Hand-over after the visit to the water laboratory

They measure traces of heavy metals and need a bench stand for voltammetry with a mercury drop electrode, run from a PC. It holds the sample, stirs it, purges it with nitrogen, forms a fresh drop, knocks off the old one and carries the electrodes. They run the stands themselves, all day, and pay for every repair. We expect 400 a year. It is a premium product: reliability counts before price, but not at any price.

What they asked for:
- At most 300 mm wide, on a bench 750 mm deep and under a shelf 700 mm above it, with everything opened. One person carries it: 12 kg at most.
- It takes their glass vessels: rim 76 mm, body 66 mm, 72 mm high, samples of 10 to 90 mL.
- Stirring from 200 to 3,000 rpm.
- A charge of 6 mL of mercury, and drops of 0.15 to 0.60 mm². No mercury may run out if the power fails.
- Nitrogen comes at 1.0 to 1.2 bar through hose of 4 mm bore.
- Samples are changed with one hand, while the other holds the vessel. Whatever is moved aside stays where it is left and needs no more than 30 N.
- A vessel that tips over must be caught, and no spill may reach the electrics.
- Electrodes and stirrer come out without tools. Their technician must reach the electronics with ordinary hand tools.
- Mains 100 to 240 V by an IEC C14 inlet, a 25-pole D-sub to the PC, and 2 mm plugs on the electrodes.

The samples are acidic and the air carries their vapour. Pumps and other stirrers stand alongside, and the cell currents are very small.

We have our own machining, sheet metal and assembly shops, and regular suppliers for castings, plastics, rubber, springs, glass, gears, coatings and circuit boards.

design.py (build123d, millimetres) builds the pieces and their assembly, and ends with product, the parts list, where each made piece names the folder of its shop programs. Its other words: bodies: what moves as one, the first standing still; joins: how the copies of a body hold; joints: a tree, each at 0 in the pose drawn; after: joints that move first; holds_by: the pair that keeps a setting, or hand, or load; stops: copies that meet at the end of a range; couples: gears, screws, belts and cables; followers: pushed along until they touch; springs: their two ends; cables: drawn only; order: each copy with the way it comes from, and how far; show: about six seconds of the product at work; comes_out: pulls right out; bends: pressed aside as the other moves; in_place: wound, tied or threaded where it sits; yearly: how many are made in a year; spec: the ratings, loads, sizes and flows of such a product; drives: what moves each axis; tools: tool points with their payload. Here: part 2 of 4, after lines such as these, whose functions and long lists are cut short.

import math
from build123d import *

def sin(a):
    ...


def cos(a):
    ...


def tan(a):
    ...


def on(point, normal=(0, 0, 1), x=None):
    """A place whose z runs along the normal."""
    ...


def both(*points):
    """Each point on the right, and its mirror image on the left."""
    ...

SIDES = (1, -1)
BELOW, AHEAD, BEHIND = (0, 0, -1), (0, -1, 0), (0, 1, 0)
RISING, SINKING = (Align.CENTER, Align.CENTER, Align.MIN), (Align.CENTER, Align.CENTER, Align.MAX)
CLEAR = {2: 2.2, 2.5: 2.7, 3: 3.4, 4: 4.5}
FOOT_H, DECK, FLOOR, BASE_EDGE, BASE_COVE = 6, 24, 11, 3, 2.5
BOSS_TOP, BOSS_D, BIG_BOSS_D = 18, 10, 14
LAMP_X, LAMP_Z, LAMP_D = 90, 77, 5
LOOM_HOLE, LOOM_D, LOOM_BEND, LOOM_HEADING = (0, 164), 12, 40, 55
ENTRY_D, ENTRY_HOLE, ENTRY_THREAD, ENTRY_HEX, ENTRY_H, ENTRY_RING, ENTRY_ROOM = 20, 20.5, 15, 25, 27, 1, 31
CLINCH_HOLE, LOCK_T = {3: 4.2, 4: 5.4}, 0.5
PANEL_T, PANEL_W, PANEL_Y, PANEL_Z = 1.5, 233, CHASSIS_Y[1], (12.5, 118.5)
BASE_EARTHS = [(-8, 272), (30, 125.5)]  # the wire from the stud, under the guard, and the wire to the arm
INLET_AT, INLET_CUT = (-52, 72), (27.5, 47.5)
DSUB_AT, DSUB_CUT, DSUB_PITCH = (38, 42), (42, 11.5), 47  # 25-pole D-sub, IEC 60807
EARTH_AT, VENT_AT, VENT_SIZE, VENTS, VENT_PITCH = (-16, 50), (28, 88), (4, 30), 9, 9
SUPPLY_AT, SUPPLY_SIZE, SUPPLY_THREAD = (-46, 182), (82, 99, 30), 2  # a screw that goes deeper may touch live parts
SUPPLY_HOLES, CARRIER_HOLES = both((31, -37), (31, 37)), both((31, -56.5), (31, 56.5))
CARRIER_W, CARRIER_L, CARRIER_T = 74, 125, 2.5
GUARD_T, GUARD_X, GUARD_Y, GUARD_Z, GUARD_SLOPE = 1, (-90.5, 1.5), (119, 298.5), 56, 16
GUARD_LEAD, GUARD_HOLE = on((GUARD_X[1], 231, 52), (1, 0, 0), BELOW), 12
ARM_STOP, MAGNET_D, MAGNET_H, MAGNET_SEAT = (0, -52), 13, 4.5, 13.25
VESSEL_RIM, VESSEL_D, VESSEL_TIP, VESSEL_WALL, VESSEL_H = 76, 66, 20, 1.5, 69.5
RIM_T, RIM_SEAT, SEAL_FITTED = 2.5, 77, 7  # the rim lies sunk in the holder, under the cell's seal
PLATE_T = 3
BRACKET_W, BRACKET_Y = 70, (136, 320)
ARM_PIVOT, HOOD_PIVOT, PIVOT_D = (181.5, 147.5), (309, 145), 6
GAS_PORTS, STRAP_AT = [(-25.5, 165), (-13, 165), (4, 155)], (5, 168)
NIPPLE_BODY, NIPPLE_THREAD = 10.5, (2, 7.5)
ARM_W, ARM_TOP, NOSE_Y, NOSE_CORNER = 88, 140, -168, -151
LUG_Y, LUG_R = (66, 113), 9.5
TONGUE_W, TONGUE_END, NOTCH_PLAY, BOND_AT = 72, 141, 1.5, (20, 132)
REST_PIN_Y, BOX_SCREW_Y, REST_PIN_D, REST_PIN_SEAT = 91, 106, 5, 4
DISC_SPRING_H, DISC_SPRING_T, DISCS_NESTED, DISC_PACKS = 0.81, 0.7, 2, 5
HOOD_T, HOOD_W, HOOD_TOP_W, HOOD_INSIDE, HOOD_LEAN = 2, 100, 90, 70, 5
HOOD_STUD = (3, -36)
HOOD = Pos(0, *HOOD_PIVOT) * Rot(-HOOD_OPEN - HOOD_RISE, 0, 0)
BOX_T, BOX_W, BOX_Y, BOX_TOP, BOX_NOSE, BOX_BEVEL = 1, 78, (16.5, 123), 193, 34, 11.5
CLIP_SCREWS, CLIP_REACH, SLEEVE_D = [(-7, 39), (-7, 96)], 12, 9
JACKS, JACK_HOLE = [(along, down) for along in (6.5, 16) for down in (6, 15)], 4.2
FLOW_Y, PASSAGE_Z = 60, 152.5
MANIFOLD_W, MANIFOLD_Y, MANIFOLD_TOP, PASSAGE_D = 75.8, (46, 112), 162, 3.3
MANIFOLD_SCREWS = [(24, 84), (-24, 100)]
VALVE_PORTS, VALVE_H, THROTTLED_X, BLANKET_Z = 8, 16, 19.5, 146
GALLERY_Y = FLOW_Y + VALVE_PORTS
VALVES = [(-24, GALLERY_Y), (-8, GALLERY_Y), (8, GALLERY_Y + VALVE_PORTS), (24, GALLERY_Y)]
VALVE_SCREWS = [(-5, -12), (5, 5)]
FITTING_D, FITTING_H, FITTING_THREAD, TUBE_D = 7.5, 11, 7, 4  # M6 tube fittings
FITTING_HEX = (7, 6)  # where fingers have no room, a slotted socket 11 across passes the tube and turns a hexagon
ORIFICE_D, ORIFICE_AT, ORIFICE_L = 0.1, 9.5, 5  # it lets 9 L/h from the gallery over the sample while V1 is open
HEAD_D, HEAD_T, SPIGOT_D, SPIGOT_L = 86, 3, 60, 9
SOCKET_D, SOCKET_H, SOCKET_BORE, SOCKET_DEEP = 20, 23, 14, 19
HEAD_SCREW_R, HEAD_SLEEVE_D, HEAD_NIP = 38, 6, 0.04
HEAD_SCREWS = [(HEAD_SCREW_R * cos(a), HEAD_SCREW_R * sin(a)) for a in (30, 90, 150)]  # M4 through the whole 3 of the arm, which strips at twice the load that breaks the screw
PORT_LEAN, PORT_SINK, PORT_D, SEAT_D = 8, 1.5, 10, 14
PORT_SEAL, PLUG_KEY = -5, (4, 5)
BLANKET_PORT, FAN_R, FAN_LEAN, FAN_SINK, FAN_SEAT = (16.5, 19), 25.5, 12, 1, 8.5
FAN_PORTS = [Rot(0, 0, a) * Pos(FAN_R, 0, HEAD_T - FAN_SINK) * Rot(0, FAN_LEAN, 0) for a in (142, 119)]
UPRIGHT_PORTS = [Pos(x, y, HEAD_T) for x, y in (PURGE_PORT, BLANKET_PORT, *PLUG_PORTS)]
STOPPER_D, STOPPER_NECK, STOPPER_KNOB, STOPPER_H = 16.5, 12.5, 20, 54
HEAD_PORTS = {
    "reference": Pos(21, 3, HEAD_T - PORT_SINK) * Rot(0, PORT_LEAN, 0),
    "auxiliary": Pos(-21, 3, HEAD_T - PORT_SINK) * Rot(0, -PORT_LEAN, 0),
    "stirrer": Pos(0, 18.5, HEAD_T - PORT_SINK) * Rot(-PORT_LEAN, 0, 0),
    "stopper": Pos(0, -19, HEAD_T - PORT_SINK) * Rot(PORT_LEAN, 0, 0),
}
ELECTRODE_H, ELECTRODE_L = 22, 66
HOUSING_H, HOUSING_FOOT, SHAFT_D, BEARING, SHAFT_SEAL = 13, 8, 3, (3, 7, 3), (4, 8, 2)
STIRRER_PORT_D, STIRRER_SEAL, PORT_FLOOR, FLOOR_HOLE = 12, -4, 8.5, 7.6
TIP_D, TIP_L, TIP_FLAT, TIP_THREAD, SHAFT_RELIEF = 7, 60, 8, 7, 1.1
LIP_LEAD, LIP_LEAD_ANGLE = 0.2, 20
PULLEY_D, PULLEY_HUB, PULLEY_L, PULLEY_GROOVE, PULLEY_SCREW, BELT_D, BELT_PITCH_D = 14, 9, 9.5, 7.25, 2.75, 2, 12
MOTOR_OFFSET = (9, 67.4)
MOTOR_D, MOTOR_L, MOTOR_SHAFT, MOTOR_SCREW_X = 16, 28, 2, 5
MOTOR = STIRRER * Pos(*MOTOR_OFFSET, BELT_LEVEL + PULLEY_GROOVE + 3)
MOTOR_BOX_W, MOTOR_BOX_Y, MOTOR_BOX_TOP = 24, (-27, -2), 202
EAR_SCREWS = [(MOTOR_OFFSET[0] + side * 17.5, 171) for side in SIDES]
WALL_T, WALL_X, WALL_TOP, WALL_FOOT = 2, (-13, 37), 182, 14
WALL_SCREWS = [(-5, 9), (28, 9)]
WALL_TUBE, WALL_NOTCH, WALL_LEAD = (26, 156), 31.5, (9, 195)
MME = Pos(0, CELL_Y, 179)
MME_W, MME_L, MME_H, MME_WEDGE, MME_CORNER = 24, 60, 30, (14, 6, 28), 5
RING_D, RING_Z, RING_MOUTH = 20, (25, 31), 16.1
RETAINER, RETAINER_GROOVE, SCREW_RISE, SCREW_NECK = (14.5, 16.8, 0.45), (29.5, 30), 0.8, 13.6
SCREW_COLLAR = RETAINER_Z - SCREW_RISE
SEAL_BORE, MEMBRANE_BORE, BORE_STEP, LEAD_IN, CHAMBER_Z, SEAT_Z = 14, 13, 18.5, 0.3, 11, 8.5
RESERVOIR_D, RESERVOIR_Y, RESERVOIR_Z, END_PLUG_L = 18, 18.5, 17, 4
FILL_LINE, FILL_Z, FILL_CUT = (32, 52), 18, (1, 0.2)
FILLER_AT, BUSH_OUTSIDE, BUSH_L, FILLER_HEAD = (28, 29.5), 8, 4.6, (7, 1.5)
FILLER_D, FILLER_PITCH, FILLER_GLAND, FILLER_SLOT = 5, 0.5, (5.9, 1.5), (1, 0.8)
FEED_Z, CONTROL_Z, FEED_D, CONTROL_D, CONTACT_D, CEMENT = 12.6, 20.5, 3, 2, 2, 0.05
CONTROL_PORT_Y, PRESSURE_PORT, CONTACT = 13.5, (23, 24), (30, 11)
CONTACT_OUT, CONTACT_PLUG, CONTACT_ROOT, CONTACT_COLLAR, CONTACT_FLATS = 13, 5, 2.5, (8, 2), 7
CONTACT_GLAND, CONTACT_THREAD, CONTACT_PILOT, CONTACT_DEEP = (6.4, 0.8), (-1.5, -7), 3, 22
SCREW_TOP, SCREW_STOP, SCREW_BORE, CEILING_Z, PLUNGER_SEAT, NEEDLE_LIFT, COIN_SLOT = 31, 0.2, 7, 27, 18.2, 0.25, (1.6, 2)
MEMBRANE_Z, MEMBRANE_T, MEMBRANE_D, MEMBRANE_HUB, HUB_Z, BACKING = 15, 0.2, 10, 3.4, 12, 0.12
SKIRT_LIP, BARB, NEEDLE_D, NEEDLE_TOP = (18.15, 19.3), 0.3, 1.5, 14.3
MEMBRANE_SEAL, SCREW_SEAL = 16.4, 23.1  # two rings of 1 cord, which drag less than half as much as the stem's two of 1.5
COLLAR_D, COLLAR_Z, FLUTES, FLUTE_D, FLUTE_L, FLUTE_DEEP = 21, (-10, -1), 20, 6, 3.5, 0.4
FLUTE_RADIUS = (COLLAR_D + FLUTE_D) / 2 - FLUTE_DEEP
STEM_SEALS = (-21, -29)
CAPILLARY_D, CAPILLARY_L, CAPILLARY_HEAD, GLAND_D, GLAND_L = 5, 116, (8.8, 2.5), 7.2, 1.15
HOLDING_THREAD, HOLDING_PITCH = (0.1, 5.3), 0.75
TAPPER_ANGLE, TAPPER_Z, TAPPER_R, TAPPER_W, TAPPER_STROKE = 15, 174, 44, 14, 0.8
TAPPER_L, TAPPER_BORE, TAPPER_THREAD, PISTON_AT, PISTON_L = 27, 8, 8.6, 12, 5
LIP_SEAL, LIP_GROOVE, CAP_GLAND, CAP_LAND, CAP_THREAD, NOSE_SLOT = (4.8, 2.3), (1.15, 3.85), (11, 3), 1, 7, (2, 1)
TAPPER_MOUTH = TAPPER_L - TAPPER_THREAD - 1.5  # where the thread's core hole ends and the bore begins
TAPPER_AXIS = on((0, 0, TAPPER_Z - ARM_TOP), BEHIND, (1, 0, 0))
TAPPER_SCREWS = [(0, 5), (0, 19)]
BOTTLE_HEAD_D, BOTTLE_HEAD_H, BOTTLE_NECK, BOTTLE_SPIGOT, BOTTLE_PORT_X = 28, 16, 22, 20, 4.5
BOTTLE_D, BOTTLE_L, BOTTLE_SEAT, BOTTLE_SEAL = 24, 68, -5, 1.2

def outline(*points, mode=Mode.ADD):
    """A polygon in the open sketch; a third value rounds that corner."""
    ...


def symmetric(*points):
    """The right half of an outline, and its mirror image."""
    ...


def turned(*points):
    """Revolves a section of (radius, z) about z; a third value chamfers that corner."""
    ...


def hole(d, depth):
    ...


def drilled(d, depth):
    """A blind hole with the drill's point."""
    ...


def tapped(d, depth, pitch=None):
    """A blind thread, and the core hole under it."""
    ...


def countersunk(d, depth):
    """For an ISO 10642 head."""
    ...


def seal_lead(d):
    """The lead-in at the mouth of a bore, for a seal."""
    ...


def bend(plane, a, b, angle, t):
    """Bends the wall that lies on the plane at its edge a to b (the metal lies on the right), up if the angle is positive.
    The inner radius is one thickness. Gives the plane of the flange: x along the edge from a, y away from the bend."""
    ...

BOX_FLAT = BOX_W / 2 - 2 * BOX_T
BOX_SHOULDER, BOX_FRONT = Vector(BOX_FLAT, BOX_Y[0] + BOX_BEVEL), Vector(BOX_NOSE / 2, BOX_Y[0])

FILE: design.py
def make_valve_box():
    t, rear = BOX_T, BOX_Y[1] - 2 * BOX_T
    top, deep = Plane.XY.offset(BOX_TOP - t), BOX_TOP - 2 * t - ARM_TOP
    along = (BOX_SHOULDER - BOX_FRONT).normalized()
    with BuildPart() as box:
        with BuildSketch(top):
            Polygon(*symmetric((BOX_FRONT.X, BOX_FRONT.Y), (BOX_SHOULDER.X, BOX_SHOULDER.Y), (BOX_FLAT, rear)), align=None)
            with Locations(*CLIP_SCREWS):
                Circle(CLINCH_HOLE[3] / 2, mode=Mode.SUBTRACT)
        extrude(amount=t)
        for side in SIDES:
            bend(top, *[(side * BOX_FLAT, rear - 0.6), (side * BOX_FLAT, BOX_SHOULDER.Y + 0.6)][::side], -90, t)
            with BuildSketch(Plane.YZ.offset(side * (BOX_W - t) / 2 - t / 2)):
                y0, y1, z = BOX_SHOULDER.Y, rear, ARM_TOP + deep
                Polygon((y0 + 0.6, z), (y0 - 0.3, z - 1), (y0 - 0.3, ARM_TOP), (LUG_Y[0] - 3, ARM_TOP), (LUG_Y[0] - 2, ARM_TOP + 1), (y1 + 0.8, ARM_TOP + 1), (y1 + 0.8, z - 1), (y1 - 0.6, z), align=None)
                with Locations((BOX_SCREW_Y, ARM_PIVOT[1])):
                    Circle(CLEAR[4] / 2, mode=Mode.SUBTRACT)
                with Locations((FLOW_Y, PASSAGE_Z)):
                    Circle(3.5, mode=Mode.SUBTRACT)
            extrude(amount=t)
            ends = [(side * p.X, p.Y) for p in (BOX_SHOULDER - along * 0.6, BOX_FRONT)]
            face, wide = bend(top, *ends[::side], -90, t), math.dist(*ends)
            outward = lambda s: wide - s if side > 0 else s  # from the front opening
            with BuildSketch(face):  # the tubes leave under its inner corner
                Polygon(*[(outward(s), v) for s, v in ((0, 0), (wide, 0), (wide + 0.9, 1), (wide + 0.9, deep), (12, deep), (12, 23), (0, 23))], align=None)
                if side < 0:
                    with Locations(*JACKS):
                        Circle(JACK_HOLE / 2, mode=Mode.SUBTRACT)
            extrude(amount=t)
        back = bend(top, (0.6 - BOX_FLAT, rear), (BOX_FLAT - 0.6, rear), -90, t)
        with BuildSketch(back):  # open below for the supply tube and the wires
            wide = 2 * BOX_FLAT - 1.2
            outline((0, 0), (wide, 0), (wide + 1.4, 1), (wide + 1.4, deep), (wide / 2 + 16, deep), (wide / 2 + 16, 20, 4), (wide / 2 - 16, 20, 4), (wide / 2 - 16, deep), (-1.4, deep), (-1.4, 1))
        extrude(amount=t)
    return box.part


def jack_places():
    """The dummy cell's jacks, on the box's left bevel."""
    along = Vector(BOX_FRONT.X - BOX_SHOULDER.X, BOX_SHOULDER.Y - BOX_FRONT.Y).normalized()
    out = Vector(-along.Y, along.X)
    corner = Vector(-BOX_FRONT.X, BOX_FRONT.Y, BOX_TOP - 2 * BOX_T) + out * 2 * BOX_T
    return [on(corner + along * s - Vector(0, 0, down), out) for s, down in JACKS]


OUTLETS = [on((x, MANIFOLD_Y[0], PASSAGE_Z), AHEAD) for x in (-THROTTLED_X, VALVES[1][0], VALVES[2][0], THROTTLED_X)]
INLET, BLANKET = on((VALVES[2][0], MANIFOLD_Y[1], PASSAGE_Z), BEHIND), on((0, MANIFOLD_Y[0], BLANKET_Z), AHEAD)
BLANKET_DROP = Pos(0, GALLERY_Y, MANIFOLD_TOP)  # the blanket's port lies under the row of outlets, and a plugged hole leads down to it from the gallery
ORIFICE_TAPPED = ORIFICE_AT + ORIFICE_L + 1
FLOW_PORTS = [on((side * MANIFOLD_W / 2, FLOW_Y, PASSAGE_Z), (side, 0, 0)) for side in SIDES]
GALLERY_ENDS = [on((side * MANIFOLD_W / 2, GALLERY_Y, PASSAGE_Z), (side, 0, 0)) for side in SIDES]
# The outer valves blow into the chamber round a flow screw, and through its seat into the outlet
FLOW_BORE, FLOW_DEEP, FLOW_TAPPED, FLOW_SLOT, FLOW_THREAD, FLOW_SEAT_D, FLOW_SEAL = 6, 5, 11.5, (1, 1), (-5.4, -10.2), 1.5, -2.6
FLOW_CHAMBER, FLOW_THROUGH = MANIFOLD_W / 2 - VALVES[-1][0] + 1, MANIFOLD_W / 2 - THROTTLED_X
FLOW_OPEN = (0.14, 0.7)  # off the seat: 20 L/h of purge, and 50 mL/s to the tapper


def make_manifold():
    front, rear = MANIFOLD_Y
    with BuildPart() as manifold:
        with Locations((0, (front + rear) / 2, ARM_TOP)):
            Box(MANIFOLD_W, rear - front, MANIFOLD_TOP - ARM_TOP, align=RISING)
        for (x, y), outlet in zip(VALVES, OUTLETS):
            with Locations(outlet):
                tapped(6, FITTING_THREAD + 0.5)
                drilled(PASSAGE_D, y - VALVE_PORTS - front + 1)
            with Locations((x, y, MANIFOLD_TOP), (x, y - VALVE_PORTS, MANIFOLD_TOP)):
                hole(2, MANIFOLD_TOP - PASSAGE_Z)
            with Locations(*[(x + a, y + b, MANIFOLD_TOP) for a, b in VALVE_SCREWS]):
                tapped(2.5, 5)
        with Locations(INLET):
            tapped(6, FITTING_THREAD + 0.5)
            drilled(PASSAGE_D, rear - VALVES[2][1] + 1)
        with Locations(BLANKET):
            tapped(6, FITTING_THREAD + 0.5)
            hole(4, ORIFICE_TAPPED)
            drilled(PASSAGE_D, ORIFICE_TAPPED + 2)
            drilled(2, GALLERY_Y - front)
        with Locations(BLANKET_DROP):
            drilled(PASSAGE_D, MANIFOLD_TOP - BLANKET_Z + 1.5)
        with Locations(*GALLERY_ENDS):
            hole(PASSAGE_D, MANIFOLD_W / 2 + 0.5)
        with Locations(*GALLERY_ENDS, BLANKET_DROP):
            hole(4, 6)
        with Locations(*FLOW_PORTS):
            hole(FLOW_BORE, FLOW_DEEP)
            seal_lead(FLOW_BORE)
            hole(4, FLOW_TAPPED)
            drilled(PASSAGE_D, FLOW_CHAMBER)
            drilled(FLOW_SEAT_D, FLOW_THROUGH)
        with Locations(*[on((side * MANIFOLD_W / 2, BOX_SCREW_Y, ARM_PIVOT[1]), (side, 0, 0)) for side in SIDES], *[on((x, y, ARM_TOP), BELOW) for x, y in MANIFOLD_SCREWS]):
            tapped(4, 7.5)
    return manifold.part


def make_flow_screw():
    """A needle valve, drawn shut: its cone of 5 degrees closes the seat, and its O-ring keeps the setting."""
    (start, end), r = FLOW_THREAD, FLOW_SEAT_D / 2
    seat = -FLOW_CHAMBER - (PASSAGE_D / 2 - r) / tan(59)
    with BuildPart() as screw:
        turned((0, 1), (2.95, 1, 0.3), *ring_groove(2.95, FLOW_SEAL, 0.75, 1.4)[::-1], (2.95, start + 1.5), (1.5, start + 1.5), (1.5, start), (2, start), (2, end + 0.45), (1.55, end),
               (1.2, end), (1.2, seat + 1.6), (r + 0.05, seat + 1.15), (r - 0.1, seat - 2.3), (0, seat - 2.3))
        with Locations((0, 0, 1)):
            Box(8, *FLOW_SLOT, align=SINKING, mode=Mode.SUBTRACT)
    return screw.part


def make_gas_nipple():
    """A bulkhead union for hose of 4 bore: the gas passes no joint at the wall. Stainless, since mercury and acid pass it."""
    start, end = NIPPLE_THREAD
    with BuildPart() as nipple:
        turned((1.25, -NIPPLE_BODY), (5, -NIPPLE_BODY, 0.3), (5, 0), (2.35, 0), (2.35, start), (3, start), (3, end, 0.6), (2, end),
               (2, end + 5), (2.4, end + 5), (2.4, end + 5.5), (1.9, end + 10), (1.25, end + 10))
        with Locations(on((0, 0, -NIPPLE_BODY), BELOW)):
            tapped(6, FITTING_THREAD + 0.5)
    return nipple.part


def make_bottle_head():
    r, neck = BOTTLE_SPIGOT / 2, BOTTLE_NECK / 2
    with BuildPart() as head:
        turned((0, 8), (r, 8, 0.9), (r, 2.5), (r - 1.1, 2.5), (r - 1.1, 0), (BOTTLE_HEAD_D / 2, 0), (BOTTLE_HEAD_D / 2, -BOTTLE_HEAD_H, 1), (neck, -BOTTLE_HEAD_H), (neck, BOTTLE_SEAT), (0, BOTTLE_SEAT))
        with Locations(*both((BOTTLE_PORT_X, 0, 8))):
            hole(6, 8 - BOTTLE_SEAT)
    return head.part


# Measuring head and stirrer

def make_head():
    r, bore = HEAD_D / 2, SOCKET_BORE / 2
    with BuildPart() as head:
        turned((4, -SPIGOT_L), (SPIGOT_D / 2, -SPIGOT_L, 1), (SPIGOT_D / 2, 0), (r, 0), (r, HEAD_T, 0.8), (SOCKET_D / 2, HEAD_T), (SOCKET_D / 2, SOCKET_H, 0.4),
               (bore, SOCKET_H), (bore, SOCKET_H - SOCKET_DEEP), (4, SOCKET_H - SOCKET_DEEP))
        with Locations((0, 0, SOCKET_H)):
            seal_lead(SOCKET_BORE)
        for name, place in HEAD_PORTS.items():
            with Locations(place):
                Cylinder(((STOPPER_D if name == "stopper" else SEAT_D) + 0.25) / 2, 4, align=RISING, mode=Mode.SUBTRACT)
                if name == "stirrer":
                    hole(STIRRER_PORT_D, PORT_FLOOR)
                hole(FLOOR_HOLE if name == "stirrer" else PORT_D, 2 * SPIGOT_L)
                seal_lead(STIRRER_PORT_D if name == "stirrer" else PORT_D)
        with Locations(*FAN_PORTS):
            Cylinder(FAN_SEAT / 2, 3, align=RISING, mode=Mode.SUBTRACT)
        with Locations(*UPRIGHT_PORTS, *FAN_PORTS):
            hole(6, 2 * SPIGOT_L)
        with Locations(*[(x, y, HEAD_T) for x, y in HEAD_SCREWS]):
            hole(HEAD_SLEEVE_D, HEAD_T)
    return head.part


def make_head_sleeve():
    """It is pressed into the head's flange."""
    r, high = HEAD_SLEEVE_D / 2 + 0.03, HEAD_T - HEAD_NIP
    with BuildPart() as sleeve:
        turned((2.1, 0), (r, 0, 0.2), (r, high), (2.1, high))
    return sleeve.part


def ring_groove(r, z, deep, wide):
    """The corners of an O-ring's groove, from below."""
    return [(r, z - wide / 2), (r - deep, z - wide / 2), (r - deep, z + wide / 2), (r, z + wide / 2)]


def spigot(length, port=PORT_D, seal=PORT_SEAL):
    """From its end up to its shoulder: it slips into a port of the head, and an O-ring of 1 holds it there with 5 N."""
    r = port / 2 - 0.03
    return [(r, -length, 0.6), *ring_groove(r, seal, 0.77, 1.4), (r, 0)]


def make_stopper():
    body, neck, knob = STOPPER_D / 2, STOPPER_NECK / 2, STOPPER_KNOB / 2
    with BuildPart() as stopper:
        turned((0, -11), *spigot(11), (body, 0), (body, 22), (neck, 25), (neck, STOPPER_H - 13),
               (knob, STOPPER_H - 11), (knob, STOPPER_H), (0, STOPPER_H))
        fillet(stopper.edges().sort_by(Axis.Z)[-1], 6)
    return stopper.part


def make_blanking_plug():
    """A hexagon key turns it from above."""
    key, deep = PLUG_KEY
    with BuildPart() as plug:
        turned((0, FITTING_H), (FITTING_D / 2, FITTING_H, 0.6), (FITTING_D / 2, 0), (2.3, 0), (2.3, -1.6), (3, -1.6), (3, -FITTING_THREAD, 0.7), (0, -FITTING_THREAD))
        with Locations((0, 0, FITTING_H)):
            hole(key + 0.1, deep + 1)
        hexagon(key, FITTING_H - deep, FITTING_H, Mode.SUBTRACT)
    return plug.part


def make_stirrer_housing():
    """The bearings lie on shoulders, where the pulley and the shaft's step keep them; the lip seal is pressed into its foot."""
    h, seat, wide, mouth = HOUSING_H, BEARING[1] / 2 - 0.02, BEARING[2], SHAFT_SEAL[1] / 2
    with BuildPart() as housing:
        turned((mouth, -HOUSING_FOOT, 0.3), *spigot(HOUSING_FOOT, STIRRER_PORT_D, STIRRER_SEAL), (SEAT_D / 2, 0), (SEAT_D / 2, h, 0.5), (seat, h, 0.3), (seat, h - wide),
               (3, h - wide), (3, wide), (seat, wide), (seat, -0.3), (seat + 0.2, -0.8), (seat + 0.2, SHAFT_SEAL[2] - HOUSING_FOOT), (mouth, SHAFT_SEAL[2] - HOUSING_FOOT))
    return housing.part


def make_stirrer_shaft():
    """The seal runs on its thicker part, which bears under the lower bearing. Both ends of that part taper to less than the lip's bore."""
    r, land, top, neck = SHAFT_D / 2, SHAFT_SEAL[0] / 2, HOUSING_H + PULLEY_L, -PORT_FLOOR - SHAFT_RELIEF
    taper = LIP_LEAD / tan(LIP_LEAD_ANGLE)
    with BuildPart() as shaft:
        turned((0, top), (r, top, 0.3), (r, 0), (land - LIP_LEAD, 0), (land, -taper), (land, taper - PORT_FLOOR), (land - LIP_LEAD, -PORT_FLOOR),
               (r - 0.35, -PORT_FLOOR), (r - 0.35, neck), (r, neck), (r, -PORT_FLOOR - TIP_THREAD, 0.35), (0, -PORT_FLOOR - TIP_THREAD))
    return shaft.part


def make_stirrer_tip():
    """It seats on the shaft's shoulder, and two flats at its end drive the liquid."""
    with BuildPart() as tip:
        turned((0, 0), (TIP_D / 2, 0, 0.3), (TIP_D / 2, -TIP_L, 0.5), (0, -TIP_L))
        tapped(SHAFT_D, TIP_THREAD + 1.5)
        with Locations(*both((TIP_D / 2, 0, -TIP_L))):
            Box(4, TIP_D, TIP_FLAT, align=RISING, mode=Mode.SUBTRACT)
    return tip.part


def make_pulley(bore):
    """The belt lies in a vee of 60 degrees."""
    r, hub, mid = PULLEY_D / 2, PULLEY_HUB / 2, PULLEY_GROOVE
    apex = BELT_PITCH_D / 2 - BELT_D
    floor, mouth = apex + 0.5 / tan(30), (r - apex) * tan(30)
    with BuildPart() as pulley:
        turned((bore / 2, 0), (2.1, 0), (2.1, 0.5), (hub, 0.5), (hub, 5), (r, 5), (r, mid - mouth), (floor, mid - 0.5), (floor, mid + 0.5), (r, mid + mouth), (r, PULLEY_L), (bore / 2, PULLEY_L))
        with Locations(on((hub, 0, PULLEY_SCREW), (1, 0, 0))):
            hole(2, hub)
    return pulley.part


def make_stirrer_pulley():
    return make_pulley(SHAFT_D)


def make_motor_pulley():
    return make_pulley(MOTOR_SHAFT)


def make_motor_box():
    t, (front, rear), mid = BOX_T, MOTOR_BOX_Y, MOTOR_OFFSET[0]
    flat, top = MOTOR_BOX_W / 2 - 2 * t, MOTOR_BOX_TOP - 2 * t
    seat = MOTOR.position
    low = seat.Z + (seat.Y - front - 2 * t) * tan(PORT_LEAN) + t / cos(PORT_LEAN)  # the shelf leans with the stirrer
    face = Plane(origin=(mid, front + t, 0), x_dir=(1, 0, 0), z_dir=AHEAD)
    deep, ear_z = rear - front - 4 * t, EAR_SCREWS[0][1]
    with BuildPart() as box:
        with BuildSketch(face):
            Polygon(*symmetric((flat, low), (flat, top)), align=None)
        extrude(amount=t)
        with BuildSketch(bend(face, (0.6 - flat, top), (flat - 0.6, top), -90, t)):
            Rectangle(2 * flat - 1.2, deep + 1.5, align=Align.MIN)
        extrude(amount=t)
        shelf = bend(face, (flat - 0.6, low), (0.6 - flat, low), PORT_LEAN - 90, t)
        motor = shelf.to_local_coords(seat)
        with BuildSketch(shelf):
            Rectangle(2 * flat - 1.2, deep, align=Align.MIN)
            with Locations((motor.X, motor.Y + deep)):
                SlotCenterToCenter(2 * deep, 5.2, rotation=90, mode=Mode.SUBTRACT)
            with Locations(*[(motor.X + side * MOTOR_SCREW_X, motor.Y) for side in SIDES]):
                Circle(CLEAR[2] / 2, mode=Mode.SUBTRACT)
        extrude(amount=t)
        for side in SIDES:
            wall = bend(face, *[(side * flat, top - 0.6), (side * flat, low + 0.6)][::side], -90, t)
            along = lambda z: top - 0.6 - z if side > 0 else z - low - 0.6
            with BuildSketch(wall):
                Polygon(*[(along(z), v) for z, v in ((low + 0.6, 0), (top - 0.6, 0), (top + 1.5, 1), (top + 1.5, deep), (low - 4, deep), (low - 1.5, 1))], align=None)
            extrude(amount=t)
            a, b = sorted(along(ear_z + k * 5) for k in SIDES)
            with BuildSketch(bend(wall, (a, deep), (b, deep), 90, t)):
                outline((0, 0), (10, 0), (10, 8.5, 2), (0, 8.5, 2))
            extrude(amount=t)
        with Locations(*[on((x, rear - t, z), AHEAD) for x, z in EAR_SCREWS]):
            hole(CLEAR[3], t)
    return box.part


def make_motor_wall():
    t, (left, right), y = WALL_T, WALL_X, MOTOR_BOX_Y[1]
    foot, a, b = Plane.XY.offset(ARM_TOP), MOTOR_OFFSET[0] - MOTOR_BOX_W / 2, MOTOR_OFFSET[0] + MOTOR_BOX_W / 2
    with BuildPart() as wall:
        with BuildSketch(foot):
            outline((left, y + 2 * t), (right, y + 2 * t), (right, WALL_FOOT, 2), (left, WALL_FOOT, 2))
            with Locations(*WALL_SCREWS):
                Circle(CLEAR[3] / 2, mode=Mode.SUBTRACT)
        extrude(amount=t)
        bend(foot, (right, y + 2 * t), (left, y + 2 * t), 90, t)
        with BuildSketch(Plane.XZ.offset(-y)):
            root, top = ARM_TOP + 2 * t, MOTOR_BOX_TOP - 1
            outline((left, root), (right, root), (right, WALL_TOP, 1), (b, WALL_TOP, 1), (b, top, 1), (a, top, 1), (a, WALL_TOP, 1), (left, WALL_TOP, 1))
            for points, d in ((EAR_SCREWS, CLINCH_HOLE[3]), ([WALL_TUBE], 7), ([WALL_LEAD], 6)):
                with Locations(*points):
                    Circle(d / 2, mode=Mode.SUBTRACT)
            with Locations((WALL_NOTCH, WALL_TOP)):
                SlotOverall(11, 5.4, rotation=90, mode=Mode.SUBTRACT)
        extrude(amount=-t)
    return wall.part


# Mercury electrode

MME_TOP, MME_UNDER = Pos(0, 0, MME_H), on((0, 0, 0), BELOW)
HOLDING_TAPPED, SCREW_SHOULDER = SEAT_Z - 1.5 * HOLDING_PITCH, RING_Z[0] + SCREW_STOP
MME_TAIL, FILLER = on((0, MME_L, RESERVOIR_Z), BEHIND, (-1, 0, 0)), Pos(0, *FILLER_AT)
FEED, CONTROL = (on((0, -MME_W / 2, z), AHEAD) for z in (FEED_Z, CONTROL_Z))
CONTROL_PORT = on((-MME_W / 2, CONTROL_PORT_Y, CONTROL_Z), (-1, 0, 0))
RESERVOIR_PORT, CONTACT_PORT = (on((MME_W / 2, *at), (1, 0, 0), BEHIND) for at in (PRESSURE_PORT, CONTACT))


def make_electrode_body():
    half, (knee, tail_low, tail_top) = MME_W / 2, MME_WEDGE
    with BuildPart() as body:
        with BuildSketch(Plane.YZ):
            Polygon((-half, 0), (knee, 0), (MME_L, tail_low), (MME_L, tail_top), (knee, MME_H), (-half, MME_H), align=None)
        extrude(amount=half, both=True)
        chamfer(body.edges().filter_by(Axis.Z).group_by(Axis.Y)[0], MME_CORNER)
        with Locations(MME_TOP):
            hole(RING_D, MME_H - RING_Z[0])
            hole(SEAL_BORE, MME_H - BORE_STEP)
            hole(MEMBRANE_BORE, MME_H - CHAMBER_Z)
            hole(3, MME_H)
        with Locations((0, 0, RING_Z[0])):
            Cone(SEAL_BORE / 2, SEAL_BORE / 2 + LEAD_IN, LEAD_IN, align=SINKING, mode=Mode.SUBTRACT)
        with Locations((0, 0, BORE_STEP)):
            Cone(MEMBRANE_BORE / 2, MEMBRANE_BORE / 2 + LEAD_IN, LEAD_IN / tan(30), align=SINKING, mode=Mode.SUBTRACT)
        with Locations(MME_UNDER):
            tapped(10, HOLDING_TAPPED, HOLDING_PITCH)
            hole(GLAND_D, SEAT_Z + GLAND_L)
        with Locations(MME_TAIL):
            hole(RESERVOIR_D, MME_L - RESERVOIR_Y)
            hole(RESERVOIR_D + 0.5, END_PLUG_L)
        with Locations(FILLER * Pos(0, 0, 1)):
            hole(BUSH_OUTSIDE + CEMENT, BUSH_L + 3)
        with BuildSketch(Plane.YZ.offset(-half)):
            SlotCenterPoint((sum(FILL_LINE) / 2, FILL_Z), (FILL_LINE[1], FILL_Z), FILL_CUT[0])
        extrude(amount=FILL_CUT[1], mode=Mode.SUBTRACT)
        with Locations(FEED):  # both cross holes are plugged at the front
            hole(FEED_D + CEMENT, half + RESERVOIR_Y + 1)
        with Locations(CONTROL):
            hole(CONTROL_D + CEMENT, half + CONTROL_PORT_Y + 1)
        with Locations(CONTROL_PORT):
            tapped(6, FITTING_THREAD + 0.5)
            hole(2, half + 1)
        with Locations(RESERVOIR_PORT):
            hole(6, FITTING_THREAD + 2.5)
            hole(5, half)
        with Locations(CONTACT_PORT):
            hole(*CONTACT_GLAND)
            hole(4, half)
            hole(CONTACT_PILOT + CEMENT, CONTACT_DEEP)
    return body.part


def make_thread_ring():
    (low, top), (under, over), groove, mouth = RING_Z, RETAINER_GROOVE, RETAINER[1] / 2, RING_MOUTH / 2
    with BuildPart() as ring:
        turned((8, low), (RING_D / 2 - 0.03, low, 0.3), (RING_D / 2 - 0.03, top, 0.4), (mouth, top), (mouth, over), (groove, over), (groove, under), (8, under))
    return ring.part

def make_contact_pin():
    """z = 0 lies on the body. Its end takes a 2 mm plug; its thread takes the pull, and its collar closes the O-ring's seat."""
    (collar, high), (start, end), root, pilot = CONTACT_COLLAR, CONTACT_THREAD, CONTACT_ROOT / 2, CONTACT_PILOT / 2
    shoulder, tip = CONTACT_OUT - CONTACT_PLUG, 0.5 - CONTACT_DEEP
    with BuildPart() as pin:
        turned((0, CONTACT_OUT), (CONTACT_D / 2, CONTACT_OUT, 0.3), (CONTACT_D / 2, shoulder), (root, shoulder), (root, high + 0.5), (root + 0.5, high), (collar / 2, high, 0.3), (collar / 2, 0),
               (pilot, 0), (pilot, start), (2, start), (2, end + 0.5), (pilot, end), (pilot, tip, 0.4), (0, tip))
        with Locations(*both((CONTACT_FLATS / 2 + 1, 0, 0))):
            Box(2, collar, high, align=RISING, mode=Mode.SUBTRACT)
    return pin.part


def make_end_plug():
    """It is cemented into the reservoir's tail."""
    with BuildPart() as plug:
        r = (RESERVOIR_D + 0.5 - CEMENT) / 2
        turned((0, 0), (r, 0), (r, -END_PLUG_L, 0.1), (0, -END_PLUG_L))
    return plug.part


def make_needle_screw():
    """The membrane snaps over its nose, which backs the web. Its shoulder meets the body before the needle can be forced on the glass,
    and the top of its thread meets the retaining ring before a seal leaves its bore."""
    r, nose, neck, bore = SEAL_BORE / 2 - 0.1, MEMBRANE_D / 2 - 0.025, MEMBRANE_D / 2 - BARB - 0.05, SCREW_BORE / 2
    (barb, shoulder), gallery = SKIRT_LIP, CONTROL_Z + 1.3
    with BuildPart() as screw:
        turned((neck, MEMBRANE_Z), (nose, MEMBRANE_Z + 1), (nose, barb - 0.05), (neck, barb - 0.05), (neck, shoulder), (r - 0.9, shoulder), (r - 0.9, gallery), (r, gallery, 0.2),
               *ring_groove(r, SCREW_SEAL, 0.75, 1.4), (r, SCREW_SHOULDER), (8, SCREW_SHOULDER, 0.3), (8, SCREW_COLLAR), (SCREW_NECK / 2, SCREW_COLLAR),
               (SCREW_NECK / 2, SCREW_TOP, 0.4), (0, SCREW_TOP), (0, CEILING_Z), (bore, CEILING_Z), (bore, MEMBRANE_Z + BACKING))
        with Locations(on((0, -r, CONTROL_Z), AHEAD)):
            hole(1.5, r)
        with Locations((0, 0, SCREW_TOP)):
            Box(18, *COIN_SLOT, align=SINKING, mode=Mode.SUBTRACT)
    return screw.part


def make_membrane():
    """Web, blind hub and skirt are one piece, with an O-ring round the skirt: no clamped joint parts the mercury from the control gas.
    1 bar lifts it with 3.8 N, against 1.3 of the spring and 0.9 of its own; lifted, the web lies on screw and plunger, and is strained 0.9%."""
    r, inner, hub, grip = MEMBRANE_BORE / 2 - 0.1, MEMBRANE_D / 2, MEMBRANE_HUB / 2, NEEDLE_D / 2 - 0.025
    under, (barb, top) = MEMBRANE_Z - MEMBRANE_T, SKIRT_LIP
    with BuildPart() as membrane:
        turned((0, NEEDLE_TOP), (grip, NEEDLE_TOP), (grip, HUB_Z), (hub, HUB_Z, 0.3), (hub, under), (r, under, 0.2), *ring_groove(r, MEMBRANE_SEAL, 0.75, 1.4), (r, top),
               (inner - BARB, top), (inner - BARB, barb), (inner, barb), (inner, MEMBRANE_Z), (0, MEMBRANE_Z))
    return membrane.part


def make_plunger():
    """The spring presses it on the membrane's hub, and its stem ends the needle's lift."""
    r, top = SCREW_BORE / 2 - 0.04, CEILING_Z - NEEDLE_LIFT
    with BuildPart() as plunger:
        turned((0, MEMBRANE_Z), (MEMBRANE_HUB / 2, MEMBRANE_Z), (r, MEMBRANE_Z + BACKING), (r, PLUNGER_SEAT), (2.2, PLUNGER_SEAT), (2.2, top, 0.4), (0, top))
    return plunger.part


def make_needle():
    """It is pushed to the floor of the membrane's hub; its cone shuts the capillary's mouth."""
    r = NEEDLE_D / 2
    with BuildPart() as needle:
        turned((0, SEAT_Z - 1), (0.1, SEAT_Z - 1), (r, SEAT_Z + (r - 0.5) / 0.4), (r, NEEDLE_TOP, 0.2), (0, NEEDLE_TOP))
    return needle.part


def make_spring(outer, wire, length, **winding):
    with BuildPart() as spring:
        turned((outer / 2 - wire, 0), (outer / 2, 0), (outer / 2, length), (outer / 2 - wire, length))
    return spring.part


NEEDLE_SPRING = dict(outer=6, wire=0.4, coils=6, free=14.5, length=CEILING_Z - PLUNGER_SEAT)  # 1.2 N
TAPPER_SPRING = dict(outer=6.5, wire=0.4, coils=4, free=15, length=PISTON_AT - 4)  # 1.7 N


def make_needle_spring():
    return make_spring(**NEEDLE_SPRING)


def make_tapper_spring():
    return make_spring(**TAPPER_SPRING)


def make_holding_screw():
    """Its tip bears under the capillary's head while its collar is still 1 off the body; its stem is the electrode's foot in the head."""
    tip, bore, stem, (low, high) = SEAT_Z - CAPILLARY_HEAD[1], CAPILLARY_D / 2 + 0.05, SOCKET_BORE / 2 - 0.05, COLLAR_Z
    shoulder = ARM_TOP + SOCKET_H - MME.position.Z
    grooves = [corner for z in STEM_SEALS for corner in ring_groove(stem, z, 1.15, 2)[::-1]]
    with BuildPart() as screw:
        turned((bore, tip), (4.5, tip), (4.5, HOLDING_THREAD[1] + 0.5), (5, HOLDING_THREAD[1]), (5, HOLDING_THREAD[0]), (4.4, HOLDING_THREAD[0]), (4.4, high),
               (COLLAR_D / 2, high, 0.6), (COLLAR_D / 2, low, 0.6), (9, low), (9, shoulder), (stem, shoulder), *grooves, (stem, shoulder - SOCKET_DEEP + 1, 0.8), (bore, shoulder - SOCKET_DEEP + 1))
        with Locations((0, 0, low)):
            with PolarLocations(FLUTE_RADIUS, FLUTES):
                Cylinder(FLUTE_D / 2, FLUTE_L, align=RISING, mode=Mode.SUBTRACT)
    return screw.part


def make_filler_bush():
    """The electrode is filled through it with a syringe, standing as it works."""
    r, (gland, deep) = BUSH_OUTSIDE / 2, FILLER_GLAND
    with BuildPart() as bush:
        turned((gland / 2, 0, 0.2), (r, 0), (r, -BUSH_L, 0.3), (FILLER_D / 2, -BUSH_L), (FILLER_D / 2, -deep), (gland / 2, -deep))
    return bush.part


def make_filler_screw():
    """An O-ring in its neck seals it."""
    r, neck, (head, high), deep = FILLER_D / 2, FILLER_GLAND[0] / 2 - 0.8, FILLER_HEAD, FILLER_GLAND[1]
    with BuildPart() as screw:
        turned((0, high), (head / 2, high, 0.4), (head / 2, 0), (neck, 0), (neck, -deep), (r, -deep), (r, -BUSH_L, 0.35), (0, -BUSH_L))
        with Locations((0, 0, high)):
            Box(2 * head, *FILLER_SLOT, align=SINKING, mode=Mode.SUBTRACT)
    return screw.part



def make_tapper_block():
    high = TAPPER_Z - ARM_TOP + TAPPER_W / 2
    with BuildPart() as block:
        Box(TAPPER_W, TAPPER_L, high, align=(Align.CENTER, Align.MIN, Align.MIN))
        with Locations(TAPPER_AXIS * Pos(0, 0, TAPPER_L)):
            tapped(10, TAPPER_THREAD, 1)
            hole(*CAP_GLAND)
            seal_lead(CAP_GLAND[0])
            hole(TAPPER_BORE, TAPPER_L - 4)
            hole(3.1, TAPPER_L)
        with Locations(TAPPER_AXIS * Pos(0, 0, TAPPER_MOUTH)):
            seal_lead(TAPPER_BORE)
        with Locations((0, 6, high)):
            hole(1.5, TAPPER_W / 2)  # vents the spring's room
        with Locations(*[on((x, y, 0), BELOW) for x, y in TAPPER_SCREWS]):
            tapped(3, 7)
    return block.part


def make_tapper_piston():
    """5.5 N drive it and 1.7 N bring it back, against 0.5 N of its lip seal. The rod's end bears on the step in its hole."""
    r, root, seat, (a, b) = TAPPER_BORE / 2 - 0.03, LIP_SEAL[0] / 2, 2.98 / 2, LIP_GROOVE
    with BuildPart() as piston:
        turned((seat, -4), (2.6, -4, 0.3), (2.6, 0), (r, 0), (r, a), (root, a), (root, b), (r, b), (r, PISTON_L, 0.3), (0, PISTON_L), (0, 0.9), (1.4, 0.9), (1.4, 0.1), (seat, 0.1))
    return piston.part


def make_tapper_cap():
    """An O-ring in its neck seals it and keeps it from shaking loose. The slot across its nose lets the gas onto the whole piston at rest."""
    nose, neck, land = PISTON_AT + PISTON_L - TAPPER_L, -CAP_GLAND[1], CAP_GLAND[0] / 2 - 0.05
    with BuildPart() as cap:
        turned((1, 5), (6.5, 5, 0.5), (6.5, 0), (land, 0), (land, -CAP_LAND), (4.3, -CAP_LAND), (4.3, neck), (5, neck), (5, -CAP_THREAD, 0.6), (3, -CAP_THREAD), (3, nose), (1, nose))
        with Locations((0, 0, 5)):
            tapped(6, FITTING_THREAD + 0.5)
        with Locations((0, 0, nose)):
            Box(TAPPER_BORE, *NOSE_SLOT, align=RISING, mode=Mode.SUBTRACT)
    return cap.part


# Bought parts

def make_pan_screw(d, length):
    """ISO 7045."""
    r, high = {2: (2, 1.6), 2.5: (2.5, 2.1), 3: (2.8, 2.4), 4: (4, 3.1)}[d]
    with BuildPart() as screw:
        turned((0, -length), (d / 2, -length, 0.12 * d), (d / 2, 0), (r, 0), (r, 0.45 * high), (0.85 * r, 0.8 * high), (0.55 * r, high), (0, high))
        with Locations((0, 0, high)):
            Box(d, 0.22 * d, high / 2, align=SINKING, mode=Mode.SUBTRACT)
            Box(0.22 * d, d, high / 2, align=SINKING, mode=Mode.SUBTRACT)
    return screw.part


def hexagon(across, z0, z1, mode=Mode.ADD):
    with BuildSketch(Plane.XY.offset(z0)) as shape:
        RegularPolygon(across / 2, 6, major_radius=False)
    extrude(shape.sketch, amount=z1 - z0, mode=mode)


def make_countersunk_screw(d, length):
    """ISO 10642."""
    with BuildPart() as screw:
        turned((0, -length), (d / 2, -length, 0.1 * d), (d / 2, -0.62 * d), (1.12 * d, 0), (0, 0))
        hexagon({3: 2, 4: 2.5}[d], -0.45 * d, 0, Mode.SUBTRACT)
    return screw.part


def make_cap_screw(d, length):
    """ISO 4762."""
    r, key = {2.5: (2.25, 2), 4: (3.5, 3)}[d]
    with BuildPart() as screw:
        turned((0, -length), (d / 2, -length, 0.12 * d), (d / 2, 0), (r, 0), (r, d, 0.1 * d), (0, d))
        hexagon(key, 0.45 * d, d, Mode.SUBTRACT)
    return screw.part


def make_set_screw(d, length):
    """ISO 4026."""
    with BuildPart() as screw:
        turned((0, -length), (d / 2, -length, 0.12 * d), (d / 2, 0), (0, 0))
        hexagon(d / 2 - 0.1 * (d < 3), -0.39 * length, 0, Mode.SUBTRACT)
    return screw.part


def make_nut(d, across, high, collar=0):
    with BuildPart() as nut:
        hexagon(across, 0, high)
        if collar:
            Cylinder(0.45 * across, high + collar, align=RISING)
        Cylinder(d / 2, high + collar, align=RISING, mode=Mode.SUBTRACT)
    return nut.part


def make_ring(bore, outside, high):
    with BuildPart() as ring:
        turned((bore / 2, 0), (outside / 2, 0), (outside / 2, high), (bore / 2, high))
    return ring.part


def make_pin(d, length):
    with BuildPart() as pin:
        turned((0, 0), (d / 2, 0, 0.1 * d), (d / 2, length, 0.1 * d), (0, length))
    return pin.part


def make_retaining_ring():
    """One turn of flat wire; its gap lets it close to pass the thread ring's mouth."""
    with BuildPart() as ring:
        add(make_ring(*RETAINER))
        Box(3, RETAINER[1], RETAINER[2], align=(Align.CENTER, Align.MIN, Align.MIN), mode=Mode.SUBTRACT)
    return ring.part


def make_clinch_nut(d):
    shank, body, high = {3: (2.1, 3.15, 1.5), 4: (2.7, 3.95, 2)}[d]
    with BuildPart() as nut:
        turned((d / 2, -0.9), (shank, -0.9), (shank, 0), (body, 0), (body, high), (d / 2, high))
    return nut.part


def make_o_ring(bore, cord):
    with BuildPart() as ring:
        Torus((bore + cord) / 2, cord / 2)
    return ring.part


def make_lip_seal():
    (bore, high), r = LIP_SEAL, TAPPER_BORE / 2
    with BuildPart() as seal:
        turned((bore / 2, 0), (r - 0.2, 0), (r + 0.2, high), (r - 0.3, high), (r - 0.8, 1.1), (bore / 2 + 0.5, high), (bore / 2, high))
    return seal.part


def make_shaft_seal():
    bore, r, high = SHAFT_SEAL[0] / 2, SHAFT_SEAL[1] / 2 + 0.04, SHAFT_SEAL[2]
    with BuildPart() as seal:
        turned((r, 0), (r, high, 0.2), (bore + 0.5, high), (bore - 0.1, 0.5), (bore + 0.3, 0.2), (bore + 0.9, high - 0.7), (r - 0.7, high - 0.7), (r - 0.7, 0))
    return seal.part


def make_cell_seal():
    """A V-ring, stretched over the head's spigot; z = 0 lies on the arm, whose hole it covers. 9 wide when free, its lip presses on the vessel's rim with 5 N."""
    r, bore, tip = SPIGOT_D / 2, SPIGOT_D / 2 - 0.7, -SEAL_FITTED - 0.2
    with BuildPart() as seal:
        turned((bore, 0), (r + 4, 0), (r + 4.7, -3.8), (r + 1.4, -4.5), (r + 5.4, tip + 0.9), (r + 4.9, tip), (r, -5.5), (bore, -5))
    return seal.part


def make_pot_magnet():
    """z = 0 is its face."""
    with BuildPart() as magnet:
        Cylinder(MAGNET_D / 2, MAGNET_H, align=SINKING)
        hole(2.24 * 3, 0.3)
        with Locations((0, 0, -0.3)):
            countersunk(3, MAGNET_H)
    return magnet.part


def make_orifice():
    with BuildPart() as orifice:
        add(make_set_screw(4, ORIFICE_L))
        hole(1, ORIFICE_L - 0.5)
        hole(ORIFICE_D, ORIFICE_L)
    return orifice.part


def make_disc_spring(high=DISC_SPRING_H):
    with BuildPart() as disc:
        turned((6.25, 0), (6.25, DISC_SPRING_T), (3.1, high), (3.1, high - DISC_SPRING_T))
    return disc.part


def make_cable_gland():
    """Body and dome nut, drawn up on the loom; z = 0 lies on the cover."""
    r, end, bore, dome = ENTRY_D / 2, ENTRY_RING - ENTRY_THREAD, LOOM_D / 2, ENTRY_HEX / 2 - 0.5
    with BuildPart() as gland:
        turned((bore + 0.9, end), (r, end, 0.7), (r, 7.5), (dome, 7.5), (dome, ENTRY_H), (bore, ENTRY_H), (bore, 6.5), (bore + 0.9, 6.5))
        fillet(gland.edges().group_by(Axis.Z)[-1].sort_by(SortBy.RADIUS)[-1], 5.5)
        for low, high in ((ENTRY_RING, 6.5), (7.5, 17)):
            with BuildSketch(Plane.XY.offset(low)):
                RegularPolygon(ENTRY_HEX / 2, 6, major_radius=False)
                Circle(r - 1, mode=Mode.SUBTRACT)
            extrude(amount=high - low)
    return gland.part


def make_guard_bush():
    """The barbs of its four fingers spring out behind the guard's wall."""
    r, grip = GUARD_HOLE / 2 - 0.05, GUARD_T + 0.1
    with BuildPart() as bush:
        turned((r - 0.8, -grip - 3), (r - 0.2, -grip - 3), (r + 0.4, -grip), (r, -grip), (r, 0), (r + 1.5, 0), (r + 1.5, 1.5, 0.4), (r - 0.8, 1.5, 0.4))
        for angle in (0, 90):
            Box(2 * GUARD_HOLE, 1.2, grip + 3, rotation=(0, 0, angle), align=SINKING, mode=Mode.SUBTRACT)
    return bush.part


def make_grommet():
    with BuildPart() as grommet:
        turned((2, -WALL_T - 1), (4.2, -WALL_T - 1, 0.5), (4.2, -WALL_T), (3, -WALL_T), (3, 0), (4.2, 0), (4.2, 1, 0.5), (2, 1))
    return grommet.part


FOOT_SEAT = 2.5


def make_foot():
    with BuildPart() as foot:
        turned((2.15, 0), (10, 0), (8.5, -FOOT_H, 0.6), (4.5, -FOOT_H), (4.5, -FOOT_SEAT), (2.15, -FOOT_SEAT))
    return foot.part


def make_lamp_bezel():
    with BuildPart() as bezel:
        Box(9.5, 6, 1.5, align=RISING)
        Cylinder(LAMP_D / 2 + 0.04, 9, align=SINKING)
        with Locations((0, 0, 0.5)):
            Box(6.5, 3, 1, align=RISING, mode=Mode.SUBTRACT)
    return bezel.part


def make_lamp_lens():
    with BuildPart() as lens:
        with Locations((0, 0, 0.5)):
            Box(6.5, 3, 1.1, align=RISING)
    return lens.part


TERMINAL_PITCH = 9.5


def terminal(k):
    """The supply's screw terminals, from the left: live, neutral, earth, 0 V, 24 V."""
    return (k - 2.5) * TERMINAL_PITCH - 8, SUPPLY_SIZE[1] / 2 - 8, 19


def make_supply():
    wide, long, high = SUPPLY_SIZE
    with BuildPart() as supply:
        Box(wide, long, 6, align=RISING)
        with Locations((0, -8.5, 0)):
            Box(wide, long - 17, high, align=RISING)
        with Locations((*terminal(2)[:2], 0)):
            Box(5 * TERMINAL_PITCH + 1.5, 16, 17, align=RISING)
        with Locations(*[terminal(k) for k in range(5)]):
            Cylinder(3.3, 2, align=SINKING)
        with Locations(*[(*terminal(k - 0.5)[:2], 0) for k in range(6)]):
            Box(1.5, 16, high - 5, align=RISING)
        with Locations((0, -8.5, high)):
            with GridLocations(8, 8, 8, 8):
                hole(5, 1)
        with Locations(*[on((x, y, 0), BELOW) for x, y in SUPPLY_HOLES]):
            hole(3, SUPPLY_THREAD + 1)
    return supply.part


INLET_TABS = {"live": (-4, 17.5), "neutral": (4, 17.5), "earth": (0, -11.5)}


def make_inlet():
    """IEC 60320 C14, with fuse drawer and two-pole switch."""
    with BuildPart() as inlet:
        with BuildSketch():
            RectangleRounded(31, 51.5, 2)
        extrude(amount=3)
        with BuildSketch():
            RectangleRounded(INLET_CUT[0] - 0.4, INLET_CUT[1] - 0.4, 2.3)
        extrude(amount=-24)
        with BuildSketch(Plane.XY.offset(3)):
            with Locations((0, -13.5)):
                Polygon(*symmetric((12.3, -8.3), (12.3, 3.3), (7.3, 8.3)), align=None)
        extrude(amount=-16.5, mode=Mode.SUBTRACT)
        with Locations(*both((7, -15.5, -14)), (0, -11.5, -14)):
            Box(2, 4, 15.5, align=RISING)
        with Locations(*[(x, y, -24) for x, y in INLET_TABS.values()]):
            Box(0.8, 4.8, 8, align=SINKING)
        with Locations((0, 14, 3)):
            Box(19.2, 13, 6, align=SINKING, mode=Mode.SUBTRACT)
        with BuildSketch(Plane.XY.offset(3)):
            Rectangle(24, 8)
            Rectangle(23, 7, mode=Mode.SUBTRACT)
        extrude(amount=-1.5, mode=Mode.SUBTRACT)
        for side in SIDES:  # snaps that spring out behind the panel
            with BuildSketch(Plane.XZ):
                Polygon(*[(side * (INLET_CUT[0] / 2 + x), -PANEL_T - z) for x, z in ((-0.5, 0.1), (0.7, 0.1), (-0.5, 7))], align=None)
            extrude(amount=4, both=True)
    return inlet.part


def make_rocker():
    with BuildPart() as rocker:
        with BuildSketch(Plane.XZ.offset(-14)):
            Polygon((-8.8, 3.6), (0, 3.8), (8.8, 6.4), (8.2, -3), (-8.2, -3), align=None)
        extrude(amount=6.3, both=True)
    return rocker.part


def make_dsub():
    """Its flange lies on the panel's inside."""
    with BuildPart() as socket:
        with BuildSketch():
            RectangleRounded(53, 12.5, 1)
        extrude(amount=-4)
        with BuildSketch():
            outline(*symmetric((17.8, -4, 2.4), (19.2, 4, 2.4)))
        extrude(amount=6)
        Box(40, 10, 12, align=SINKING)
        with Locations(*[((k - 6) * 2.77, 1.42, 6) for k in range(13)], *[((k - 5.5) * 2.77, -1.42, 6) for k in range(12)]):
            hole(1.1, 4)
        with GridLocations(DSUB_PITCH, 0, 2, 1):
            hole(3, 4)
    return socket.part


def make_jack_screw():
    with BuildPart() as screw:
        hexagon(4.75, 0, 4.8)
        Cylinder(1.5, 5.5, align=SINKING)
        with Locations((0, 0, 4.8)):
            hole(2.8, 4)
    return screw.part


LUG_T, LUG_END = 0.8, (14, 0, 2.1)


def make_ring_terminal():
    with BuildPart() as lug:
        with BuildSketch():
            Circle(4)
            with Locations((4.5, 0)):
                Rectangle(7, 4)
            Circle(2.15, mode=Mode.SUBTRACT)
        extrude(amount=LUG_T)
        with Locations(on(LUG_END, (1, 0, 0))):
            Cylinder(2.1, 7, align=SINKING)
            hole(2.6, 5)
    return lug.part


def make_vessel():
    """z = 0 is the underside of its rim."""
    r, tip, w = VESSEL_D / 2, VESSEL_TIP / 2, VESSEL_WALL
    with BuildPart() as vessel:
        with BuildSketch(Plane.XZ):
            outline((0, -VESSEL_H), (tip - 1, -VESSEL_H, 9), (r, -21.5, 20), (r, 0), (VESSEL_RIM / 2, 0, 1), (VESSEL_RIM / 2, RIM_T, 1), (r - w, RIM_T, 1), (r - w, -21.1, 18.5), (tip - 2, w - VESSEL_H, 7.5), (0, w - VESSEL_H))
        revolve(axis=Axis.Z)
    return vessel.part


def make_bottle():
    r, neck = BOTTLE_D / 2, BOTTLE_NECK / 2
    with BuildPart() as bottle:
        with BuildSketch(Plane.XZ):
            outline((0, -BOTTLE_L), (r, -BOTTLE_L, 8), (r, -14), (neck, -12), (neck, 0), (neck - 2, 0), (neck - 2, -12), (r - 1.5, -15), (r - 1.5, 1.5 - BOTTLE_L, 6.5), (0, 1.5 - BOTTLE_L))
        revolve(axis=Axis.Z)
    return bottle.part


def make_capillary():
    """Its head is fused on and ground flat. Its mouth, 1 across, finds the needle's point even 0.4 off centre."""
    r, end, head, under = CAPILLARY_D / 2, SEAT_Z - CAPILLARY_L, CAPILLARY_HEAD[0] / 2, SEAT_Z - CAPILLARY_HEAD[1]
    with BuildPart() as capillary:
        turned((0.5, SEAT_Z), (head, SEAT_Z, 0.2), (head, under, 0.2), (r, under), (r, end + 8), (0.8, end), (0.025, end), (0.025, SEAT_Z - 3), (0.5, SEAT_Z - 2))
    return capillary.part


def make_electrode(stem, tip):
    r, h = SEAT_D / 2, ELECTRODE_H
    with BuildPart() as electrode:
        turned((0, h + 6), (1, h + 6, 0.3), (1, h), (r, h, 1.2), (r, 3), (r - 0.4, 3), (r - 0.4, 2), (r, 2), (r, 0), *spigot(13)[::-1], (stem / 2, -13), (stem / 2, -42), (tip / 2, -47), (tip / 2, -ELECTRODE_L), (0, -ELECTRODE_L))
    return electrode.part


PLUG_AXIS, BOOT_END = 8, 24


def make_plug():
    with BuildPart() as plug:
        hexagon(7.5, 0, 3.5)
        turned((0, 0), (3.6, 0), (3.6, 12, 1), (0, 12))
        with Locations(on((0, 0, PLUG_AXIS), (1, 0, 0))):
            Cylinder(2.2, 6, align=RISING)
        Cylinder(1, 7, align=RISING, mode=Mode.SUBTRACT)
    return plug.part


def make_plug_boot():
    with BuildPart() as boot:
        with Locations(on((6, 0, PLUG_AXIS), (1, 0, 0))):
            Cone(3.2, 2.4, BOOT_END - 6, align=RISING)
            Cylinder(1.55, BOOT_END, align=RISING, mode=Mode.SUBTRACT)
    return boot.part


def make_test_jack():
    with BuildPart() as jack:
        turned((0, 9), (1, 9, 0.3), (1, 3), (3, 3, 0.4), (3, 0), (2, 0), (2, -4, 0.4), (0.6, -4), (0.6, -6), (0, -6))
    return jack.part


def make_fitting():
    """It clamps a tube of 4, and the ring under its head seals on the face of an M6 port."""
    with BuildPart() as fitting:
        turned((1, -FITTING_THREAD), (3, -FITTING_THREAD, 0.6), (3, 0), (FITTING_D / 2, 0), (FITTING_D / 2, FITTING_H, 0.4), (TUBE_D / 2 + 0.05, FITTING_H), (TUBE_D / 2 + 0.05, 1), (1, 1))
        with Locations((0, 0, FITTING_H)):
            with PolarLocations(FITTING_D / 2 + 0.2, 8):
                hole(1.2, FITTING_H - 2)
    return fitting.part


def make_hex_fitting():
    """The same fitting with a hexagon."""
    across, high = FITTING_HEX
    with BuildPart() as fitting:
        turned((0, -FITTING_THREAD), (3, -FITTING_THREAD, 0.6), (3, 0), (FITTING_D / 2, 0), (FITTING_D / 2, FITTING_H - high), (0, FITTING_H - high))
        hexagon(across, FITTING_H - high, FITTING_H)
        with Locations((0, 0, FITTING_H)):
            hole(TUBE_D + 0.1, FITTING_H - 1)
            hole(2, FITTING_H + FITTING_THREAD)
    return fitting.part


VALVE_LEADS = (0, 34, 11)


def make_valve():
    """Its inlet lies at the origin, its outlet one port ahead."""
    with BuildPart() as valve:
        with Locations((0, -4, 0)):
            Box(15, 24, VALVE_H, align=RISING)
        with Locations((0, 19, 1)):
            Box(15, 22, VALVE_H + 3, align=RISING)
        with Locations(on(VALVE_LEADS, BEHIND, (1, 0, 0))):  # its keyed plug
            Box(8, 5, 6, align=SINKING)
        with Locations(*[(x, y, VALVE_H) for x, y in VALVE_SCREWS]):
            hole(CLEAR[2.5], VALVE_H)
        with Locations(on((0, 0, 0), BELOW), on((0, -VALVE_PORTS, 0), BELOW)):
            hole(1.5, 2)
    return valve.part


def make_motor():
    with BuildPart() as motor:
        turned((MOTOR_SHAFT / 2 + 0.03, -1), (2.5, -1), (2.5, 0), (MOTOR_D / 2, 0, 0.3), (MOTOR_D / 2, MOTOR_L, 0.5), (0, MOTOR_L), (0, 21), (1.03, 21), (1.03, 19.1), (5.1, 19.1), (5.1, 4.9), (1.03, 4.9))
        with Locations(*[on((side * MOTOR_SCREW_X, 0, 0), BELOW) for side in SIDES]):
            hole(2, 3.8)
    return motor.part


def make_rotor():
    r = MOTOR_SHAFT / 2
    with BuildPart() as rotor:
        turned((0, -PULLEY_L - 3), (r, -PULLEY_L - 3, 0.2), (r, 5), (5, 5), (5, 19), (r, 19), (r, 20.9), (0, 20.9))
    return rotor.part


def make_belt():
    span = math.hypot(*MOTOR_OFFSET)
    with BuildPart() as belt:
        with BuildLine() as path:
            r = BELT_PITCH_D / 2
            Line((0, r), (span, r))
            ThreePointArc((span, r), (span + r, 0), (span, -r))
            Line((span, -r), (0, -r))
            ThreePointArc((0, -r), (-r, 0), (0, r))
        with BuildSketch(Plane(origin=(0, r, 0), z_dir=(1, 0, 0))):
            Circle(BELT_D / 2)
        sweep(path=path.wire())
    return belt.part


def make_clip(d):
    """A P-clip: its screw stands at the origin."""
    r = d / 2 + 0.1
    with BuildPart() as clip:
        with BuildSketch(Plane.XZ):
            Polygon((-4, 0), (CLIP_REACH, 0), (CLIP_REACH, 2), (-4, 2), align=None)
            with Locations((CLIP_REACH, r + 1)):
                Circle(r + 1)
                Circle(r, mode=Mode.SUBTRACT)
        extrude(amount=4, both=True)
        with Locations((0, 0, 2)):
            hole(CLEAR[3], 2)
    return clip.part


# Where the copies stand

def outward(x, y, z):
    """A place on the right that faces right, and one on the left that faces left."""
    return [on((side * x, y, z), (side, 0, 0), BEHIND) for side in SIDES]


def inward(x, y, z):
    return [on((side * x, y, z), (-side, 0, 0), BEHIND) for side in SIDES]


INLET_PLACE = on((INLET_AT[0], PANEL_Y + PANEL_T, INLET_AT[1]), BEHIND, (-1, 0, 0))
DSUB = on((DSUB_AT[0], PANEL_Y, DSUB_AT[1]), BEHIND, (-1, 0, 0))
EARTH = on((EARTH_AT[0], PANEL_Y, EARTH_AT[1]), AHEAD, (0, 0, 1))
CARRIER = Pos(*SUPPLY_AT, BOSS_TOP)
SUPPLY = CARRIER * Pos(0, 0, CARRIER_T)
CHEEK_IN = BRACKET_W / 2 - PLATE_T
STRAP_FOOT = on((STRAP_AT[0], BRACKET_Y[1] - PLATE_T, STRAP_AT[1]), AHEAD, (-sin(20), 0, cos(20)))
STRAP_HEAD = HOOD * on((*HOOD_STUD, HOOD_INSIDE), BELOW, (-sin(60), -cos(60), 0))
BOND, BASE_BONDS = on((*BOND_AT, ARM_TOP), x=BEHIND), [on((*at, BOSS_TOP), x=(-side, 0, 0)) for at, side in zip(BASE_EARTHS, SIDES)]
